**Kick-off: hot-swap tray for 3.5-inch drives**

Our rack servers need a tray that carries one drive in a front bay, so that a technician can change it while the machine runs. We need 200,000 a year, at €4 or less each, assembled.

**Drives**
- 3.5-inch SAS/SATA to SFF-8301: 101.6 x 147 x 26.1 mm, 0.75 kg, screwed in.
- Also 2.5-inch drives (SFF-8201) on the same socket.

**Bay (fixed)**
- Clear width 108 mm, height 27.3 mm, pitch 110 mm, steel walls 2 mm thick.
- Seated drive: centred, connector end 169.2 mm behind the mouth, underside 0.8 mm above the floor.
- Right wall: slot 8 mm long and 12 mm high at mid-height, its front edge 2 mm behind the mouth.
- Two backplane LEDs, 171.7 mm behind the mouth, 52 mm left of centre, 9 and 16 mm above the floor. Their signals must show at the front.

**Use**
- One hand, no tools, 500 swaps. An unlatched tray must be visible from the aisle. Brushing past must not release it.
- The socket grips over 3.5 mm and resists with 40 N; closing may take 15 N of hand force.
- A stuck drive needs 180 N, in or out, from a 30 N hand.
- Handle and release must bear 30 N against their stops.

**Limits**
- At most 15 mm in front of the mouth when shut; at most 150 g empty.
- Drive heat 10 W, carried off by front-to-rear air; at least 600 mm² open through the front.
- Radio noise to 6 GHz: ventilation holes in the screen at most 7 mm in any direction; earth contacts along roof and floor at most 10 mm apart in their rows.
- Plastics to flame class V-0; parts under 4 g are exempt.

## Design

**What the bay and the hand leave me**

Beside the drive there is (108 − 101.6)/2 = 3.2 mm on each side. Above and below it there is 1.2 mm in all, of which 0.8 mm must lie underneath. A stuck drive sets the leverage: 180 N from a 30 N hand is 6:1, held over at least 3.5 mm of travel. The 40 N socket is the easier case.

**A steel U with no floor**

A moulded frame with 1.6 mm walls and a 1.7 mm light guide would need 3.3 mm on the left, more than there is. Sheet of 0.76 mm fits. It also puts the drive at the right height, because the drive lies on ledges bent in from the rails. The frame is 107.6 mm wide.

A full floor between the ledges would weigh about 93 x 150 x 0.76 mm x 0.0077 g/mm³ = 82 g and take the tray from 104 g to 186 g, over the limit. A top over the drive would need 26.1 + 2 x 0.76 = 27.6 mm, more than the bay's 27.3 mm. So the top plate is 20 mm deep and ends before the drive. A 3.5-inch drive ties the rails together further back.

The strip is stainless 430. It needs no plating, and bare metal meets the earth contacts.

**Seats for two drives**

Each rail has three hollows, 2.05 mm deep, pressed inward to 102 mm apart. They take countersunk screw heads and leave a channel for the light guides. On the right rail, two small seats in the same plane take a 2.5-inch drive. Its holes are only 3 mm above the ledge, where no hollow can be drawn across the bend. One seat is therefore a bridge tied in at both ends, the other a joggled tab.

**A lever across the front**

A lever on a horizontal axis has at most 27 mm of arm. At 6:1 its teeth would stand 4.5 mm from the pin and need a swing of at least 46° for 3.5 mm, and it would make a poor handle. Laid across the front, the lever reaches 79.5 mm from its pin, and the bay wall's inner edge lies 11 mm to the other side. On the way in, the lever is within 18° of shut over the socket's 3.5 mm, so the ratio is at least 79.5 x cos² 18°/11 = 6.5. On the way out it is about 6.9. Shut, the lever stands 11.3 mm in front of the mouth.

It opens 35°. The rear teeth enter the wall slot and draw the tray in by about 12 x sin 23.5° = 4.8 mm. On opening, the front teeth push on the mouth and move it out by about 4 mm. The shut teeth reach 55.5 mm from the centreline, inside the 2 mm wall.

Teeth moulded on the lever would bear on sheared steel edges, at the mouth with at most 0.6 mm of hold, and I expect that edge to cut them over 500 swaps. A separate steel cam of 1.2 mm sheet is keyed into the lever instead.

**Where 230 N goes**

About 200 N at the teeth and 30 N at the hand add up on the pin. If one prong of the cam takes everything, the 4 mm pin sees 230 x 6.1 x 14.5/20.6 = 990 N·mm, or 157 MPa. Its nearer seat in the bezel carries 162 N on 4 x 2.95 mm, 14 MPa.

When the tray is drawn in, the bezel pushes on the frame's front edge. When it is pushed out, barbs hold the bezel. If the two on the lever's side take it all, they bear 230/((6.2 + 7.5) x 0.76) = 22 MPa.

**A catch that a pull tightens**

A friction detent could open when something snags the lever, so a rocking button holds it. Catch and lever tongue overlap by 1.4 mm at their rounded noses. They touch slightly outboard of the button's pin, so a pull on the lever turns the catch further shut. The pad sits 3.3 mm inside a finger pocket.

Both noses are pointed, so the lever either latches or springs open. A torsion spring gives about 0.7 N at the lever's end and shows an unlatched tray.

**Screen, air and light**

One piece of 0.15 mm spring strip wraps the bezel's back. It has twelve fingers to the roof, nine to the floor and ten leaves onto the frame. Its holes are at most 5 x 4.1 mm, 6.1 mm corner to corner.

A solid lever would leave air only the 0.8 mm gaps above and below it and the finger pocket, about 450 mm² even without the button. Slanted vents in the lever add about 690 mm². The screen has about 1,280 mm² open.

LEDs in the front would need a circuit and a connector on every tray. Two clear guides along the left rail bring the light forward for the price of one moulding.

**How the pieces are made**

At 200,000 a year, frame, cam and screen come from progressive dies. This asks for one thickness in each, bend radii to suit and reliefs where bends end. The frame's two small holes are drilled in a jig after forming, which keeps them true to the ledge.

Bezel and lever are moulded in PC-ABS V0, with draft and slides for the pin holes. The button is acetal, which runs on its pin without grease. The light pipe is polycarbonate V0 from a polished mould, gated on a bridge between the guides. The cam is soft steel, tumbled and zinc plated. Both springs are wound from stainless wire. The two 4 x 24 mm dowels to ISO 2338 are bought.

**Order of assembly**

1. Lay the light pipe against the left rail and slide it back under three hooks.
2. Snap the screen onto the bezel; add the button's spring and the button.
3. Put cam and torsion spring into the lever and push this group into the bezel. A rib winds the spring on the way in.
4. Drop both pins into blind seats from above.
5. Push the front unit into the frame until its four barbs snap. The top plate shuts the pins in.

No screw is used until the drive goes in.

**Check against the brief**

- Cost: not costed, so €4 isn't shown; pieces and assembly must be priced before release. Unplated frame strip, snapped joints and a tray without a circuit serve it.
- Bay: met; the frame is 107.6 x 27 mm, and a drive on the ledges reaches 26.9 mm. The bezel's front, 108.6 mm wide, stays in front of the mouth and within the 110 mm pitch. The upper fingers stand 1.6 mm proud and are pressed down by the roof.
- Front: met, 11.3 of 15 mm. Mass: met, about 104 of 150 g.
- Both drive sizes: the seats fit both; the hold on a 2.5-inch drive is to be tested. The joggled tab has only 0.6 mm of metal under its hole, so large seats and ledge must take a 2.5-inch drive's tilt.
- Travel: met on the way in, 4.8 mm. On the way out it is about 4 mm, to be tested: the front teeth hold the mouth by about 0.3 mm at first and at most 0.6 mm, and the tray's 0.2 mm of side play can come off that. This stays open: if they slip, the cam needs longer front teeth, for which the 2 mm wall has little room left.
- Stuck drive: 30 x 6.5 = 195 N before friction, which may take only 15 N and must be worked out; to be tested. If one prong of the cam takes it all, its front tooth may yield, so the cam needs a stronger steel.
- Closing: 40/6.5 + 0.7 = 7 N before friction and the push past the catch; to be tested.
- 30 N on the button: about 51 MPa in its arm at worst; to be tested.
- 30 N on the open lever: an estimated 54 MPa at the root of its tail. PC-ABS yields at about 60 MPa, so the margin is only about a tenth; to be tested, and if the tail yields, it must be made thicker.
- One hand, no tools, visible when unlatched: met; even on a seated tray the lever's end springs out about 79.5 x sin 14° = 19 mm. Brushing past: the recessed pad serves it; to be tested.
- 500 swaps: to be tested.
- Air: opening met, about 690 mm² at the lever for 600. The 10 W isn't shown: past a 3.5-inch drive the bay leaves less than 108 x 27.3 − 101.6 x 26.1 = 297 mm², so the flow must be worked out with the server's fans.
- Noise: holes met at 6.1 of 7 mm, contacts met at 7.6 of 10 mm pitch. Outside the rows, about 10 mm at each end of the roof and 22 mm at each end of the floor have no contact, so emission is to be tested. The upper fingers are also bent hard once, as they pass under the top plate: an estimated 1,200 MPa, to be tested. Full-hard 301 is sure only to about 965 MPa, so they need a lower rise or a harder temper.
- Light: both signals reach the front; brightness to be tested.
- Flame class: met. The acetal button is not V-0, but at about 1.5 g it is exempt.

design.py (build123d, millimetres) builds the pieces and their assembly, and ends with product, the parts list, where each made piece names the folder of its shop programs. Its other words: bodies: what moves as one, the first standing still; joins: how the copies of a body hold; joints: a tree, each at 0 in the pose drawn; after: joints that move first; holds_by: the pair that keeps a setting, or hand, or load; flexible: thin and springy; stops: copies that meet at the end of a range; springs: their two ends; order: each copy with the way it comes from, and how far; show: about six seconds of the product at work; part_of: the larger machine; yearly: how many are made in a year; spec: the ratings, loads, sizes and flows of such a product; aside: pushed off its place meanwhile; tools: tool points with their payload.

FILE: design.py
"""3.5-inch hot-swap drive tray. x runs from the frame's front edge to the backplane; +y is the light pipe's side."""
from math import atan2, ceil, cos, degrees, dist, radians, sqrt, tan

from build123d import *


def about(middle, size):
    return middle - size / 2, middle + size / 2


def turned(point, centre, angle):
    return tuple(Vector(centre) + (Vector(point) - Vector(centre)).rotate(Axis.Z, angle))[:2]


# Drive faces, as (x, z): SFF-8301 (3.5 inch, 6-32 screws) and SFF-8201 (2.5 inch, M3)
sheet, drive_end = 0.76, 169.5
seat_y = 51  # 102 clear for a drive 101.6 wide
seats = [(drive_end - 28.5 - x, sheet + 6.35) for x in (0, 41.6, 101.6)]
seat_d, seat_hole, seat_h = 5.55, 4, 2.05
small_seats = [(drive_end - x, sheet + 3) for x in (14, 90.6)]
small_hole = 3.2  # drilled in a jig that stands on the ledge

# Frame
bend_r = sheet
bend = bend_r + sheet
wall_y = seat_y + seat_h
half_w = wall_y + sheet
height, plate_depth = 27, 20  # a drive of 26.1 on the ledges stays within this height
mid = height / 2
left_top, right_top, plate_top = 22 - bend, 14.3 - bend, height - bend
ledge_w, ledge_r, left_lip, right_lip, lip_notch = 7.5, 4, 2.6, 2.3, 1
arch_w, arch_top, arch_reach = 7, 7.5, 2.3
hooks, hook_l, hook_w = [(55, 16.75), (124.5, 16.75), (159, 12.5)], 6, 1.6
finger_x, finger_pitch, opening = 14.75, 7.6, (7.5, 4.4)
fingers = [(finger_x, (k - 5.5) * finger_pitch) for k in range(12)]
snap_x, snap_y, top_window = 6.25, 25.5, (3.3, 6.7)
top_snaps = [(snap_x, y) for y in (-snap_y, snap_y)]
foot_y, foot_r = 32.3, 2  # under the bezel the ledges widen to feet, which spring over its barbs
foot = [(0, half_w - ledge_w), (0, foot_y, foot_r), (plate_depth, foot_y, foot_r), (plate_depth, half_w - ledge_w)]
foot_snaps, foot_window = [(7.5, y) for y in (-39, 39)], (3.3, 8)
# A hollow can't be drawn across the ledge's bend. So the rear small seat, which lines up the connector, is a bridge over an apron, tied in at both ends;
# the front one, where the rail needs its ledge, is a broad joggled tab. The drive lies on the ledge and against two large seats
(bridge_x, small_z), (tab_x, _) = small_seats
bridge_l, bridge_z, apron_x, apron_gap = 11.4, about(small_z, 6), about(bridge_x, 13), 1
ramp = [(apron_x[1] - bridge_x, sheet / 2), (bridge_l / 2, sheet / 2, sheet), (bridge_l / 2 - seat_h, sheet / 2 + seat_h, sheet)]
bridge_line = ramp + [(-x, *rest) for x, *rest in reversed(ramp)]
tab_z, tab_knee, tab_slope, tab_gap, tab_front = (bend + 0.05, 9), 3.5, 60, 1, -5.2
tab_root = tab_knee + seat_h / tan(radians(tab_slope))
tab_line = [(tab_root + 1.1, sheet / 2), (tab_root, sheet / 2, bend_r + sheet / 2), (tab_knee, sheet / 2 + seat_h, bend_r + sheet / 2), (-tab_knee, sheet / 2 + seat_h)]
# The rails' flat walls, as (x, z)
left_knee, left_tip, left_lip_x = (150, left_top), (170, 17), 25.5
right_knee, right_tip, right_lip_x = (153, right_top), (166, 8.5), 33
left_wall = [(0, bend), (168.5, bend), (168.5, 8.5), (170, 9.7), left_tip, left_knee, (left_lip_x, left_top), (left_lip_x, 20),
             (left_lip_x - lip_notch, 20), (left_lip_x - lip_notch, 21.7), (22, 21.7), (plate_depth, plate_top), (0, plate_top)]
cam_notch = [(0, 24.6), (3, 24.6), (3, 19.2), (10.5, 19.2), (10.5, 7.2), (9.5, 7.2), (9.5, 7.8), (3, 7.8), (3, 2.4), (0, 2.4)]
right_wall = [(0, bend), (apron_x[0], bend), (apron_x[0], 0), (right_tip[0] - 2, 0), (right_tip[0], 0.8), right_tip, right_knee, (right_lip_x - lip_notch, right_top),
              (plate_depth, plate_top), (0, plate_top), *cam_notch]


def lips(x, knee, tip, reach):
    """A rail's top lip and its lead-in, with a notch between them"""
    after = tuple(k + (t - k) * lip_notch / 2 / dist(knee, tip) for k, t in zip(knee, tip))
    return [((x, knee[1]), (knee[0] - lip_notch / 2, knee[1]), reach, 0), (after, tip, reach, 0)]


# Flanges as (from, to, reach, corner radius at "from"), with the wall on their right
half_plate = ((0, plate_top), (plate_depth, plate_top), half_w, 0)
left_ledge = ((167, bend), (0, bend), ledge_w, ledge_r)
right_ledge = ((apron_x[0] - apron_gap, bend), (0, bend), ledge_w, ledge_r)
left_flanges = [left_ledge, *lips(left_lip_x, left_knee, left_tip, left_lip), half_plate]
right_flanges = [right_ledge, *lips(right_lip_x, right_knee, right_tip, right_lip), half_plate]

# All mouldings
taper, wall, play = 0.5, 1.6, 0.25
slope = tan(radians(taper))

# Two pins ISO 2338 stand in blind seats in the bezel's bosses; the longest (24.5) stays under the top plate, which shuts them in
pin_d, pin_l, pin_z = 4, 24, 1.7
pin_seat, pin_bore = pin_d + 0.1, pin_d + 0.2
pivot, rocker = (2.5, -43), (4.6, 35.3)
bosses, boss_gap, hub_h = [(pivot, 4), (rocker, 3.1)], 17.7, 17.4  # as (place, radius); the hubs of lever and button stand between them
lever_swing, overtravel, button_swing = 35, 0.4, 16

# Lever
face_front, face_y, face_r = -11, -7.5, 215
lever_h, heel_end = 20.4, (-4.9, -52.3)
lever_rear, ear_x, ear_t = -1.5, -4.3, 3
tip_y, tip_hollow = 36.5, 2
grille_y, grille_depth = (-33.1, 31.5), 3
cell_w, cell_h, cell_r, cell_lean, cell_pitch, row_pitch, first_cell = 5, 4.6, 0.5, 27, 6.4, 6.1, 31.2
cell_rows = {1: range(10), 0: range(11), -1: range(1, 11)}
label_y, label_z, label_depth = (-49.5, -35), about(mid, 13.5), 0.5
cheek_x, cheek_y, nest_y = (-5.5, 4), (-51, -49.6), -38
cam_seat = [(-7.2, -35), (-4.2, -53)]
stop_y, stop_t = -38, 2.4  # the rib of the bezel on which the tail lies flat when the lever is open
tail = [turned((x, stop_y - stop_t / 2), pivot, -lever_swing) for x in (15.5, 2)]
tail_r = 6  # blends the tail into the ears, beside the pivot bore
tongue_l, tongue_tip, tongue_h, point_r = 2.1, 36.9, 7, 0.2  # tongue and catch end in points, on which they can't rest
lever_back = [(ear_x, -52.4), (-3, -51), (9, -49), (tail[0][0], -48.7, 0.6), tail[0], (*tail[1], tail_r), (4, -20), (lever_rear, 15), (lever_rear, tip_y + 1)]

# Cam: against the edges of the bay, the front teeth push the tray out, and the rear teeth draw it in and lock it
cam_sheet, cam_r, cam_h = 1.21, 1, 9.6
cam_web_x, cam_web_y = (-6.7, 0.5), cam_seat[0][1] - 0.1
cam_root = cam_web_y - cam_sheet - cam_r
cam_plate = [(cam_web_x[0], cam_root), (-3.9, -53.7, 0.5), (-2.6, -53.7, 0.5), (-2.1, -52.5, 0.5), (2.4, -53.6, 0.5), (2.4, -55.5, 0.5),
             (3.7, -55.5, 0.6), (6.7, -51.5, 2), (6.7, cam_root - 1.5, 4), (cam_web_x[1], cam_root - 1.5, 0.6), (cam_web_x[1], cam_root)]

# Release button and its spring, in the finger pocket
button_h, pad_x, pad_end, catch_y, arm_end, hub_r = 11, -3.2, 46, 34.9, 25.8, 3.3
arm_x, arm_tip, button_r = rocker[0] + wall / 2, 46.6, 0.5  # pressed, the arm's round tip meets the middle of its stop rib
coil_y, coil_d, coil_wire, coil_turns, coil_preload = 41.8, 4.5, 0.5, 10, 3.5
peg_d, peg_l = 3.1, 2

# Lever spring: free, the bezel's leg points 30 degrees off the way in, so that its flank meets the stop rib and is wound by it
wire, wind_r, wind_pitch, wind_turns, wind_preload = 0.9, 2.8, 0.95, 6, 60
bezel_leg, lever_leg, lever_leg_way = 19, 9.5, 135
wind_angle = 360 * wind_turns + 270 - lever_leg_way
wind_h = wind_pitch * wind_angle / 360

# Bezel
bezel_front, bezel_y, lip_t, lip_r, edge_r = -6.5, 54.3, 2.5, 5, 0.4
pocket_y, pocket_slope, side_x = 49.3, 6, 12
bezel_back, fit, fin_l, funnel = 20.5, 0.1, 9.5, 0.5
back_x, body_y, body_z = bezel_back - wall, pocket_y + wall, about(mid, height - 2 * (sheet + fit))
room_z = (lip_t, height - lip_t)
well_x, well_w, well_z, vent_z = 10.3, 4.8, 21.9, (2.9, 20.7)  # the fingers dip into wells; the back is open below them
# Upright ribs as (x of the front edge, y, thickness)
pressed_x, pressed_y = turned((arm_x - button_r, arm_tip - button_r), rocker, -button_swing)
ribs = [(pivot[0] + wind_r + wire / 2, stop_y, stop_t),  # stops the open lever and seats its spring
        *[(back_x - wall, y, wall) for y in (-20, -2.4)],  # back the shield
        (*turned((lever_rear, 15.2), pivot, -overtravel), wall),  # stops the lever a little past shut, so that the catch drops in
        (arm_x, arm_end + wall / 2, wall),  # stops the button at rest
        (pressed_x + button_r, pressed_y, wall)]  # stops the pressed button
vents = list(zip([-pocket_y + 0.2] + [y + t / 2 for _, y, t in ribs], [y - t / 2 for _, y, t in ribs]))

# EMI shield. Upper fingers and leaves are drawn free, into the bay's roof and the frame that they press on
foil, foil_r, slit = 0.15, 0.9, 0.8
finger_w, finger_rise, finger_r, finger_slope = 4, 2.45, 2.8, 45
finger_tip, finger_foot = 0.75, 22.9  # the free end stays inside its opening, and slits free the root down into the panel
low_fingers, low_w = [k * finger_pitch for k in range(-4, 5)], 3  # between the feet, and between the fingers of a tray below
low_free = 6  # they are drawn pressed by the floor, and bent so many degrees further: free, they stand 0.6 below the tray
leaf_y, leaf_l, leaf_slope = 48, 5, 7  # four leaves press on top plate and feet
side_leaves, side_tip = [mid + z for z in (-9.3, 0, 9.3)], (13, wall_y + 0.4)  # three press on each rail, clear of the light guides
shield_y, skirt_y, skirt_x = leaf_y + finger_w / 2, leaf_y - finger_w / 2 - slit, 12.5
skirt_snaps, skirt_window = [(16, y) for y in (low_fingers[1], low_fingers[-2])], (2.8, 3.6)
shield_z = (body_z[0] + foil, body_z[1] - foil)
panel_x, skirt_z, flange_z, root_r = bezel_back + foil / 2, shield_z[0] - foil / 2, shield_z[1] + foil / 2, foil_r + foil / 2
peak = finger_rise + finger_r * (1 / cos(radians(finger_slope)) - 1)
knee_x, finger_root = finger_x + peak / tan(radians(finger_slope)), bezel_back - foil_r - 0.2
# Its middle line as (x, z, radius): a lower finger, skirt, panel, top flange, and on into an upper finger
shield_line = [(4.5, 0.85), (6.2, 0, 2), (skirt_x - 0.7, skirt_z, root_r), (panel_x, skirt_z, root_r), (panel_x, flange_z, root_r), (knee_x, flange_z, root_r),
               (finger_x, flange_z + peak, finger_r), (finger_x - (peak - finger_tip) / tan(radians(finger_slope)), flange_z + finger_tip)]
leaf_line = [(finger_root, flange_z), (knee_x, flange_z, root_r), (knee_x - leaf_l, flange_z + leaf_l * tan(radians(leaf_slope)))]
side_line = [(panel_x, shield_y), (panel_x, body_y + foil / 2, root_r), side_tip]  # as (x, y, radius)
hole_most, hole_web, hole_r = 5, 0.5, 0.4


def holes_across(low, high):
    """Fills a stretch with equal holes, as (middle, size)."""
    count = ceil((high - low + hole_web) / (hole_most + hole_web))
    pitch = (high - low + hole_web) / count
    return [(low + (k + 0.5) * pitch - hole_web / 2, pitch - hole_web) for k in range(count)]


hole_columns, hole_rows = [column for vent in vents for column in holes_across(*vent)], holes_across(*vent_z)  # every hole lies in a vent

# Light pipe: two guides as (x, z), tied by bridges (x0, x1, z0, z1)
guide_h, guide_t, guide_r, bridge_t, flare_l, flare_h = 2.6, 1.7, 8, 1.05, 8, 1
pipe_y, nose_x, pipe_end = wall_y - 0.05, -5.8, 171
noses, runs, mouths = (mid + 4.75, mid - 4.75), (19.2, 14.3), (16, 9)
guides = [[(nose_x, noses[0]), (8, noses[0]), (18, runs[0]), (149, runs[0]), (166, mouths[0]), (pipe_end, mouths[0])],
          [(nose_x, noses[1]), (27, noses[1]), (35, runs[1]), (145, runs[1]), (153, mouths[1]), (pipe_end, mouths[1])]]
bridges = [(0.3, 2.2, 9, 18), (25, 27, 9, 19), (53, 55.6, 15, 19), (82, 84, 15, 19), (122.3, 124.8, 15, 19), (153.5, 159.2, 9.5, 17.5)]


def outline(points, plane=Plane.XY):
    """A polygon whose corners may have a radius as third number."""
    with BuildSketch(plane) as sketch:
        with BuildLine():
            Polyline([p[:2] for p in points], close=True)
        make_face()
        for x, y, radius in (p for p in points if len(p) == 3):
            fillet(sketch.vertices().sort_by_distance((x, y, 0))[0], radius)
    return sketch.sketch


def strip(points, thickness, plane=Plane.XY):
    """The section of a strip along a middle line, whose inner corners have a radius as third number."""
    with BuildSketch(plane) as sketch:
        with BuildLine():
            FilletPolyline([p[:2] for p in points], radius=[p[2] for p in points[1:-1]])
        trace(line_width=thickness)
    return sketch.sketch


def upright(points, mode=Mode.ADD):
    """An outline in plan, through the tray's whole height."""
    extrude(outline(points), height, dir=(0, 0, 1), mode=mode)


def span(x, y, z, mode=Mode.ADD):
    with Locations((x[0], y[0], z[0])):
        Box(x[1] - x[0], y[1] - y[0], z[1] - z[0], align=Align.MIN, mode=mode)


def prism(sketch, way, angle=taper, mode=Mode.ADD):
    """Extrudes a sketch along way, with draft: it narrows, or widens if the angle is negative."""
    way, solids = Vector(way), []
    for face in sketch.faces():
        solid = Solid.extrude(face, way)
        sides = [f for f in solid.faces() if abs(f.normal_at().dot(way)) < 1e-4]
        solids.append(solid.draft(sides, Plane(face.center(), z_dir=way), angle))
    add(solids, mode=mode)


def drafted(x, y, z, angle=taper, mode=Mode.ADD):
    """A drafted block that stands on the rectangle y, z at x[0] and ends at x[1]."""
    base = outline([(y[0], z[0]), (y[1], z[0]), (y[1], z[1]), (y[0], z[1])], Plane.YZ.offset(x[0]))
    prism(base, (x[1] - x[0], 0, 0), angle, mode)


def spring_peg(x, way):
    with Locations(Location((x, coil_y, mid), (0, 90 * way, 0))):
        Cone(peg_d / 2, peg_d / 2 - 0.15, peg_l + 0.5, align=(Align.CENTER, Align.CENTER, Align.MIN))


def flange(length, reach, corner):
    """A right-angled bend along x, from a wall that lies in y < 0, and the leg that rises from it."""
    with BuildPart() as part:
        with BuildSketch(Plane.YZ):
            with Locations((0, bend)):
                Circle(bend)
                Circle(bend_r, mode=Mode.SUBTRACT)
            Rectangle(bend, bend, align=Align.MIN, mode=Mode.INTERSECT)
        extrude(amount=length)
        leg = [(0, bend), (length, bend), (length, reach), (0, reach, corner) if corner else (0, reach)]
        extrude(outline(leg, Plane.XZ.offset(-bend)), sheet, dir=(0, -1, 0))
    return part.part


def rail(wall_outline, flanges):
    """A rail with its screw seats and its half of the top plate, lying on its outer face."""
    with BuildPart() as part:
        extrude(outline(wall_outline), sheet, dir=(0, 0, 1))
        for a, b, reach, corner in flanges:
            with Locations(Location((*a, 0), degrees(atan2(b[1] - a[1], b[0] - a[0])))):
                add(flange(dist(a, b), reach, corner))
        for level, mode in ((sheet, Mode.ADD), (0, Mode.SUBTRACT)):
            with Locations([(x, z, level + seat_h / 2) for x, z in seats]):
                Cone(seat_d / 2 + seat_h, seat_d / 2, seat_h, mode=mode)
        with Locations(seats):
            Cylinder(seat_hole / 2, 2 * ledge_w, mode=Mode.SUBTRACT)
    return part.part


def make_frame():
    with BuildPart() as left:
        add(rail(left_wall, left_flanges))
        with BuildSketch():  # arched windows opposite the small seats
            with Locations([(x, 0) for x, _ in small_seats]):
                SlotOverall(2 * arch_top, arch_w, rotation=90)
        extrude(amount=arch_reach, mode=Mode.SUBTRACT)
        for x, z in hooks:  # lanced hooks for the light pipe, open to the front
            span(about(x, hook_l), about(z, hook_w), (0, sheet), Mode.SUBTRACT)
            root = x + hook_l / 2
            knee, tip = root - seat_h, root - hook_l + (sqrt(2) - 1) * seat_h
            hook = [(root, 0), (root, sheet), (knee, sheet + seat_h), (tip, sheet + seat_h), (tip, seat_h), (knee, seat_h)]
            extrude(outline(hook, Plane.XZ.offset(-z)), hook_w / 2, both=True)
    with BuildPart() as right:
        add(rail(right_wall, right_flanges))
        span(apron_x, bridge_z, (0, sheet), Mode.SUBTRACT)
        span((tab_x + tab_front, tab_x + tab_line[0][0]), (0, tab_z[1] + tab_gap), (0, arch_reach), Mode.SUBTRACT)
        for x, line, (low, high) in ((bridge_x, bridge_line, bridge_z), (tab_x, tab_line, tab_z)):
            extrude(strip(line, sheet, Plane((x, high, 0), (1, 0, 0), (0, -1, 0))), high - low, dir=(0, -1, 0))
        with Locations(small_seats):
            Cylinder(small_hole / 2, 2 * ledge_w, mode=Mode.SUBTRACT)
    side = Plane.XZ.offset(-half_w)
    with BuildPart() as frame:
        add([side * left.part, (side * right.part).mirror(Plane.XZ)])
        for way in (1, -1):
            extrude(outline([(x, way * y, *radius) for x, y, *radius in foot]), sheet, dir=(0, 0, 1))
        for places, size, z in ((fingers, opening, height), (top_snaps, top_window, height), (foot_snaps, foot_window, sheet)):
            with BuildSketch(Plane.XY.offset(z)):
                with Locations(places):
                    RectangleRounded(*size, sheet / 2)
            extrude(amount=-sheet, mode=Mode.SUBTRACT)
    return frame.part


def barbs(places, window, z0, z1):
    """Snap barbs from level z0 to z1, with the ramp to the rear."""
    for x, y in places:
        front, rear = about(x, window[0] - 2 * fit)
        extrude(outline([(front, z0), (rear, z0), (rear - 1.7, z1), (front, z1)], Plane.XZ.offset(-y)), window[1] / 2 - play, both=True)


def bezel_wells():
    """What is cored from above, for the fingers, and from below, in the bosses"""
    with BuildPart() as upper:
        with BuildSketch(Plane.XY.offset(well_z)) as plan:
            with Locations([(well_x, y) for _, y in fingers]):
                Rectangle(bezel_back + 1 - well_x, well_w, align=(Align.MIN, Align.CENTER))
        prism(plan.sketch, (0, 0, height - well_z), -taper)
    with BuildPart() as lower:
        for (_, y), radius in bosses:
            with Locations((0, y)):
                span((skirt_x, back_x), about(0, 2 * (radius - wall)), (0, mid - boss_gap / 2 - wall))
    return upper.part, lower.part


def bezel_funnels():
    """They lead the light pipe's noses into their windows"""
    with BuildPart() as funnels:
        for z in noses:
            drafted((0, -3 * funnel), (body_y, pipe_y + play + funnel), about(z, guide_h + 3 * play + 2 * funnel), 20)
    return funnels.part


def make_bezel():
    lean = bezel_back * slope
    with BuildPart() as room:  # for lever, button and finger; open to the right as far as the cam swings
        drafted((bezel_front, bezel_back), (-bezel_y - 1, bezel_y), room_z)
        upright([(bezel_front, -bezel_y - 1), (side_x, -bezel_y - 1), (side_x, -pocket_y), (bezel_back, lean - pocket_y), (bezel_back, pocket_y - lean),
                 (bezel_front + pocket_slope, pocket_y), (bezel_front, pipe_y)], Mode.INTERSECT)
        for x, y, thickness in ribs:
            drafted((bezel_back, x), about(y, thickness), (0, height), mode=Mode.SUBTRACT)
        for (x, y), r in bosses:
            with BuildPart(mode=Mode.SUBTRACT):
                upright([(x - r, y - r, r - 0.1), (bezel_back, y - r - 0.25), (bezel_back, y + r + 0.25), (x - r, y + r, r - 0.1)])
                drafted((x - r, bezel_back), (-bezel_y, bezel_y), about(mid, boss_gap), mode=Mode.SUBTRACT)
        # What is left of the back wall: a beam behind the fingers' roots, and the seat of the button's spring
        span((back_x, bezel_back), (-bezel_y, bezel_y), (vent_z[1], height), Mode.SUBTRACT)
        span((back_x, bezel_back), (coil_y - coil_d / 2 - play, bezel_y), about(mid, coil_d + 2 * play), Mode.SUBTRACT)
    with BuildPart() as bezel:
        front_y = bezel_y + bezel_front * slope
        upright([(0, -bezel_y), (0, bezel_y), (bezel_front, front_y, edge_r + 0.1), (bezel_front, -front_y, lip_r)])
        fillet([e for e in bezel.edges().filter_by(Plane.XY) if e.center().X < 0], edge_r)
        with BuildPart():  # the body that slides into the frame, set back where the shield wraps it
            r = foil_r + 0.1
            half = [(0, body_y), (bezel_back - r / 2, body_y - lean), (bezel_back + r / 2, body_y - lean - r)]
            upright(half + [(x, -y) for x, y in reversed(half)])
            side = [(0, body_z[0]), (fin_l, body_z[0]), (fin_l, shield_z[0]), (bezel_back, shield_z[0], r),
                    (bezel_back, shield_z[1], r), (fin_l, shield_z[1]), (fin_l, body_z[1]), (0, body_z[1])]
            extrude(outline(side, Plane.XZ.offset(bezel_y)), 2 * bezel_y, dir=(0, 1, 0), mode=Mode.INTERSECT)
        with BuildPart():  # four fins seat it between the rails
            with BuildSketch(Plane.YZ) as fins:
                with Locations((0, mid)):
                    RectangleRounded(2 * (wall_y - fit), body_z[1] - body_z[0], bend_r)
            prism(fins.sketch, (fin_l - 0.5, 0, 0))
            drafted((0, fin_l), (-bezel_y, bezel_y), (room_z[0] + 0.4, room_z[1] - 0.4), -taper, Mode.SUBTRACT)
        span((pivot[0], fin_l), about(0, 2 * (foot_y - 0.2)), (0, shield_z[0]), Mode.SUBTRACT)  # room for the lower fingers
        add([room.part, *bezel_wells(), bezel_funnels()], mode=Mode.SUBTRACT)
        for z in noses:
            drafted((bezel_front, 0), about(pipe_y - guide_t / 2, guide_t + 2 * play), about(z, guide_h + 3 * play), mode=Mode.SUBTRACT)
        spring_peg(back_x + 0.5, -1)
        barbs(top_snaps, top_window, body_z[1], height)
        barbs(foot_snaps, foot_window, body_z[0], 0)
        barbs(skirt_snaps, skirt_window, shield_z[0], 0.4)
        with Locations([(*at, pin_z) for at in (pivot, rocker)]):
            Cylinder(pin_seat / 2, height, align=(Align.CENTER, Align.CENTER, Align.MIN), mode=Mode.SUBTRACT)
    return bezel.part


def on_face(y):
    return face_front + face_r - sqrt(face_r**2 - (y - face_y) ** 2), y


def behind_face(depth, mode):
    """All that lies more than depth behind the lever's bowed face."""
    with Locations((face_front + face_r + depth, face_y, mid)):
        Cylinder(face_r, 2 * height, mode=mode)

def lever_body():
    """The lever's outside, before it is cored out from behind."""
    with BuildPart() as body:
        with BuildSketch():
            with BuildLine():
                face = RadiusArc(on_face(lever_back[-1][1]), on_face(label_y[0]), -face_r)
                TangentArc(face @ 1, heel_end, tangent=face % 1)
                Polyline(heel_end, lever_back[0], lever_back[-1], face @ 0)
            make_face()
            add(outline([*lever_back, (lever_back[0][0], tip_y)]))
        extrude(amount=height)
        with BuildSketch(Plane.YZ.offset(face_front)) as front:
            with BuildLine():
                low, high = about(mid, lever_h)
                ThreePointArc((tip_y, high), (tip_y - tip_hollow, mid), (tip_y, low))
                Polyline((tip_y, low), (-bezel_y, low), (-bezel_y, high), (tip_y, high))
            make_face()
        prism(front.sketch, (bezel_back - face_front, 0, 0), -taper, Mode.INTERSECT)
        with BuildPart(mode=Mode.SUBTRACT):  # recess for a label
            span((face_front, 0), label_y, label_z)
            behind_face(label_depth, Mode.SUBTRACT)
    return body.part


def make_lever():
    inside, neck = about(mid, lever_h - 2 * wall), (tip_y - tip_hollow - wall, tip_y - tip_hollow)
    with BuildPart() as lever:
        add(lever_body())
        with BuildPart(mode=Mode.SUBTRACT):  # hollow behind the grille
            drafted((face_front, bezel_back), (cam_seat[0][1] + wall, neck[0]), inside, -taper)
            behind_face(grille_depth, Mode.INTERSECT)
        with BuildPart(mode=Mode.SUBTRACT):  # hollow that keys the cam
            drafted((cam_seat[0][0], bezel_back), (-bezel_y, cam_seat[0][1]), about(mid, hub_h - 2 * ear_t), -taper)
            upright([(cam_seat[0][0], 0), *cam_seat, (bezel_back, -bezel_y), (bezel_back, 0)], Mode.INTERSECT)
        for z in ((0, mid - hub_h / 2), (mid + hub_h / 2, height)):  # the ears are set in, between the bezel's bosses
            drafted((ear_x, bezel_back), (-bezel_y, cam_seat[0][1]), z, -taper, Mode.SUBTRACT)
        with BuildSketch(Plane.YZ.offset(face_front - 1)) as grille:
            lean = tan(radians(cell_lean))
            cell = [((a * cell_w - b * cell_h * lean) / 2, b * cell_h / 2, cell_r) for a, b in ((-1, -1), (1, -1), (1, 1), (-1, 1))]
            with Locations([(first_cell - k * cell_pitch - row * row_pitch * lean, mid + row * row_pitch) for row in cell_rows for k in cell_rows[row]]):
                add(outline(cell))
            with Locations((sum(grille_y) / 2, mid)):
                Rectangle(grille_y[1] - grille_y[0], lever_h, mode=Mode.INTERSECT)
        prism(grille.sketch, (-face_front, 0, 0), -taper, Mode.SUBTRACT)
        drafted(cheek_x, cheek_y, about(mid, cam_h - 2 * cam_sheet - 2 * play))  # stands between the cam's prongs
        with BuildPart():  # a fork between the spring's legs holds its coil on the pin's axis
            drafted((cam_seat[0][0], cheek_x[1]), (cheek_y[1] - 0.5, nest_y), about(mid, wall))
            (x, y), r = pivot, wind_r + wire / 2 + 0.15
            upright([(x - r, y - r, r - 0.1), (side_x, y - r - 0.2), (side_x, y + r + 0.2), (x - r, y + r, r - 0.1)], Mode.SUBTRACT)
            behind_face(wall, Mode.INTERSECT)
        with BuildPart():  # the tongue, with a ramp that rocks the button aside
            end = lever_rear + tongue_l
            drafted((lever_rear, end), (neck[0], tongue_tip), about(mid, tongue_h))
            upright([(lever_rear, neck[0]), (end, neck[0]), (end, neck[1]), (lever_rear, tongue_tip, point_r)], Mode.INTERSECT)
        with Locations((*pivot, mid)):
            Cylinder(pin_bore / 2, height, mode=Mode.SUBTRACT)
    return lever.part


def make_cam():
    with BuildPart() as cam:
        middle, across = cam_web_y - cam_sheet / 2, about(mid, cam_h - cam_sheet)
        section = [(-2 * bezel_y, across[0]), *[(middle, z, cam_r + cam_sheet / 2) for z in across], (-2 * bezel_y, across[1])]
        extrude(strip(section, cam_sheet, Plane.YZ), plate_depth, both=True)
        upright([*cam_plate, (cam_web_x[1], cam_web_y), (cam_web_x[0], cam_web_y)], Mode.INTERSECT)
        with Locations((*pivot, mid)):
            Cylinder(pin_bore / 2, height, mode=Mode.SUBTRACT)
    return cam.part


def make_button():
    catch_x, spine, arm, r = lever_rear - 0.15, tongue_tip + 0.1, arm_x - wall, button_r
    with BuildPart() as button:
        # The pad in front, a spine, and an arm for spring and stops
        plan = outline([(pad_x, pad_end, r), (pad_x, spine), (arm, spine), (arm, arm_end, r), (arm_x, arm_end, r), (arm_x, arm_tip, r), (arm, arm_tip, r),
                        (arm, spine + wall + r, r), (catch_x, spine + wall + r, r), (catch_x, pad_end, r)], Plane.XY.offset(mid))
        catch = outline([(pad_x, spine + r), (pad_x, catch_y + catch_x - pad_x), (catch_x, catch_y, point_r), (catch_x, spine + r)], Plane.XY.offset(mid))
        with BuildSketch(Plane.XY.offset(mid)) as hub:
            with Locations(rocker):
                Circle(hub_r)
        for way in (1, -1):
            for sketch, high in ((plan, button_h), (catch, tongue_h), (hub.sketch, hub_h)):
                prism(sketch, (0, 0, way * high / 2), 2 * taper)
            with Locations(Location((*rocker, mid + way * hub_h / 4), (90 - 90 * way, 0, 0))):
                Cone(pin_bore / 2, pin_bore / 2 + 0.1, hub_h / 2, mode=Mode.SUBTRACT)
        span((catch_x - r, arm + r), (spine + wall, pad_end - 2 * r), about(mid, wall))  # a web props the pad
        spring_peg(arm_x - 0.5, 1)
    return button.part


def make_shield():
    back = bezel_back + foil
    with BuildPart() as leaves:
        for way in (1, -1):
            extrude(strip(leaf_line, foil, Plane.XZ.offset(way * leaf_y)), finger_w / 2, both=True)
            for z in side_leaves:
                extrude(strip([(x, way * y, *radius) for x, y, *radius in side_line], foil, Plane.XY.offset(z)), finger_w / 2, both=True)
        mirror(about=Plane.XY.offset(mid))
    with BuildPart() as shield:
        extrude(strip(shield_line, foil, Plane.XZ), shield_y, both=True)
        with BuildPart(mode=Mode.INTERSECT):
            span((skirt_x, back), (-skirt_y, skirt_y), (0, mid))
            span((finger_root, back), (-shield_y, shield_y), (0, height))
            for y in low_fingers:
                span((0, back), about(y, low_w), (-1, mid))
            for _, y in fingers:
                span((0, back), about(y, finger_w + 2 * slit), (finger_foot, height), Mode.SUBTRACT)
                span((0, back), about(y, finger_w), (mid, height + peak))
        add(leaves.part)
        with BuildSketch(Plane.YZ.offset(panel_x)):
            for y, wide in hole_columns:
                with Locations([(y, z) for z, _ in hole_rows]):
                    RectangleRounded(wide, hole_rows[0][1], hole_r)
        extrude(amount=foil, both=True, mode=Mode.SUBTRACT)
        with BuildSketch():
            with Locations(skirt_snaps):
                RectangleRounded(*skirt_window, 2 * foil)
        extrude(amount=shield_z[0], mode=Mode.SUBTRACT)
    return shield.part


def make_light_pipe():
    with BuildPart() as pipe:
        for path, z in zip(guides, mouths):
            with BuildSketch(Plane.XZ.offset(-pipe_y)) as guide:
                add(strip([(*p, guide_r) for p in path], guide_h))
                add(outline([(pipe_end - flare_l, z), (pipe_end, z - guide_h / 2 - flare_h), (pipe_end, z)]))  # the mouth widens toward its LED
            prism(guide.sketch, (0, -guide_t, 0), 4 * taper)
        for x0, x1, z0, z1 in bridges:
            span((x0, x1), (pipe_y - bridge_t, pipe_y), (z0, z1))
    return pipe.part


wind = Location((*pivot, mid + wind_h / 2), (180, 0, 0)) * Edge.make_helix(wind_pitch, wind_h, wind_r)
spring_tips = [wind @ 0 + Vector(0, bezel_leg), wind @ 1 + Vector(lever_leg, 0).rotate(Axis.Z, lever_leg_way)]


def make_lever_spring():
    with BuildPart() as spring:
        with BuildLine() as path:
            Line(spring_tips[0], wind @ 0)
            add(wind)
            Line(wind @ 1, spring_tips[1])
        with BuildSketch(Plane(spring_tips[0], z_dir=(0, -1, 0))):
            Circle(wire / 2)
        sweep(path=path.wire(), is_frenet=True)
    return spring.part


def make_button_spring():
    with BuildPart() as spring:
        with BuildSketch():
            Circle(coil_d / 2)
            Circle(coil_d / 2 - coil_wire, mode=Mode.SUBTRACT)
        extrude(amount=back_x - arm_x)
    return spring.part


def make_pin():
    with BuildPart() as pin:
        Cylinder(pin_d / 2, pin_l, align=(Align.CENTER, Align.CENTER, Align.MIN))
        chamfer(pin.edges().filter_by(GeomType.CIRCLE), pin_d / 10)
    return pin.part


if __name__ == "__main__":
    pin = make_pin()
    assembly = Compound(children=[
        Location() * make_frame(),  # Frame-1
        Location() * make_bezel(),  # Bezel-1
        Location() * make_lever(),  # Lever-1
        Location() * make_cam(),  # Cam-1
        Location() * make_button(),  # Release button-1
        Location() * make_shield(),  # EMI shield-1
        Location() * make_light_pipe(),  # Light pipe-1
        Location() * make_lever_spring(),  # Lever spring-1
        Location((arm_x, coil_y, mid), (0, 90, 0)) * make_button_spring(),  # Button spring-1
        *[Location((*at, pin_z)) * pin for at in (pivot, rocker)],  # Pin
    ])

product = {
    "name": "3.5-inch hot-swap drive tray",
    "yearly": 200000,
    "part_of": "rack server",
    "pieces": {
        "Frame": {"folder": "frame", "material": "stainless steel 430", "finish": "stainless steel"},
        "Bezel": {"folder": "bezel", "material": "PC-ABS V0", "finish": "black plastic"},
        "Lever": {"folder": "lever", "material": "PC-ABS V0", "finish": "black plastic"},
        "Cam": {"folder": "cam", "material": "steel DC01", "finish": "zinc steel"},
        "Release button": {"folder": "button", "material": "acetal (POM)", "finish": "black plastic"},
        "EMI shield": {"folder": "shield", "material": "stainless spring steel 301", "finish": "stainless steel", "flexible": True},
        "Light pipe": {"folder": "light_pipe", "material": "PC V0", "finish": "clear"},
        "Lever spring": {"folder": "lever_spring", "material": "stainless spring steel 301", "finish": "stainless steel", "flexible": True},
        "Button spring": {"folder": "button_spring", "material": "stainless steel 304", "finish": "stainless steel"},  # hard-drawn wire
        "Pin": {"bought": f"ISO2338 {pin_d}x{pin_l}"},
    },
    "bodies": {"frame": ["Frame-1"], "lever": ["Lever-1", "Cam-1"], "button": ["Release button-1"]},  # the cam is keyed in the lever, on the same pin
    "joins": [["Bezel-1", "Frame-1", "snap"], ["EMI shield-1", "Bezel-1", "snap"]],
    "joints": [
        {"name": "release", "type": "hinge", "on": "frame", "moves": "button", "at": [*rocker, mid], "axis": [0, 0, -1], "range": [0, button_swing]},
        # The button is pressed only to open: on shutting, the tongue's ramp rocks it aside
        {"name": "lever", "type": "hinge", "on": "frame", "moves": "lever", "at": [*pivot, mid], "axis": [0, 0, 1], "range": [-overtravel, lever_swing],
         "after": {"release": button_swing}, "holds_by": ["Release button-1", "Lever-1"]},
    ],
    "stops": [
        {"joint": "release", "at": 0, "between": ["Release button-1", "Bezel-1"]},
        {"joint": "release", "at": button_swing, "between": ["Release button-1", "Bezel-1"]},
        {"joint": "lever", "at": -overtravel, "between": ["Lever-1", "Bezel-1"]},
        {"joint": "lever", "at": lever_swing, "between": ["Lever-1", "Bezel-1"]},
    ],
    "springs": [
        {"copy": "Button spring-1", "from": ["frame", [back_x, coil_y, mid]], "to": ["button", [arm_x, coil_y, mid]]},
        {"copy": "Lever spring-1", "from": ["frame", list(spring_tips[0])], "to": ["lever", list(spring_tips[1])]},
    ],
    "order": [
        {"put": ["Frame-1"]},
        {"put": ["Light pipe-1"], "path": [[-3.2, 0, 0], [0, -12, 0], [-180, 0, 0]]},
        {"group": "front", "steps": [
            {"put": ["Bezel-1"]},
            {"put": ["EMI shield-1"], "from": [1, 0, 0], "travel": 25},
            {"put": ["Button spring-1"], "from": [-1, 0, 0], "travel": 30},
            {"put": ["Release button-1"], "from": [-1, 0, 0], "travel": 25},
            {"group": "handle", "steps": [
                {"put": ["Lever-1"]},
                {"put": ["Cam-1"], "from": [1, 0, 0], "travel": 25},
                {"put": ["Lever spring-1"], "from": [1, 0, 0], "travel": 25}]},
            # Going in, the spring's leg meets the stop rib and is wound by it; a fixture holds lever and button against their springs until the pins are in
            {"put": ["@handle"], "from": [-1, 0, 0], "travel": 30, "aside": {"Release button-1": [0, 1.6, 0]}},
            {"put": ["Pin-1", "Pin-2"], "from": [0, 0, 1], "travel": 30}]},
        # The fingers dip into their wells under the top plate, and rise through its openings as the barbs snap
        {"put": ["@front"], "from": [-1, 0, 0], "travel": 30},
    ],
    "show": [
        {"move": {"release": button_swing}, "seconds": 0.7},
        {"move": {"lever": lever_swing}, "seconds": 1.3},
        {"move": {"release": 0}, "seconds": 0.7},
        {"move": {"lever": 4}, "seconds": 1.8},
        {"move": {"release": button_swing}, "seconds": 0.4},
        {"move": {"lever": 0}, "seconds": 0.5},
        {"move": {"release": 0}, "seconds": 0.4},
    ],
    "spec": {
        "size": [182, 110, 29], "grams": 104,
        "mates": [["Frame-1", "drive 3.5 bay"]],
        "swap": {"pull": [-1, 0, 0], "grip": "Lever-1", "release": "release", "tools": False},
        "air": {"in": [-1, 0, 0], "watts": 10, "rise": 12},  # the drive's heat
        "loads": [{"joint": "lever", "newtons": 30}, {"joint": "release", "newtons": 30},
                  # 30 N on the lever of a drive that sticks: drawing in, and pushing out
                  {"on": "Cam-1", "newtons": 200, "way": [1, 0, 0], "at": [2.4, -54.7, mid - (cam_h - cam_sheet) / 2]},
                  {"on": "Cam-1", "newtons": 200, "way": [-1, 0, 0], "at": [-2.5, -53.3, mid - (cam_h - cam_sheet) / 2]}],
    },
}
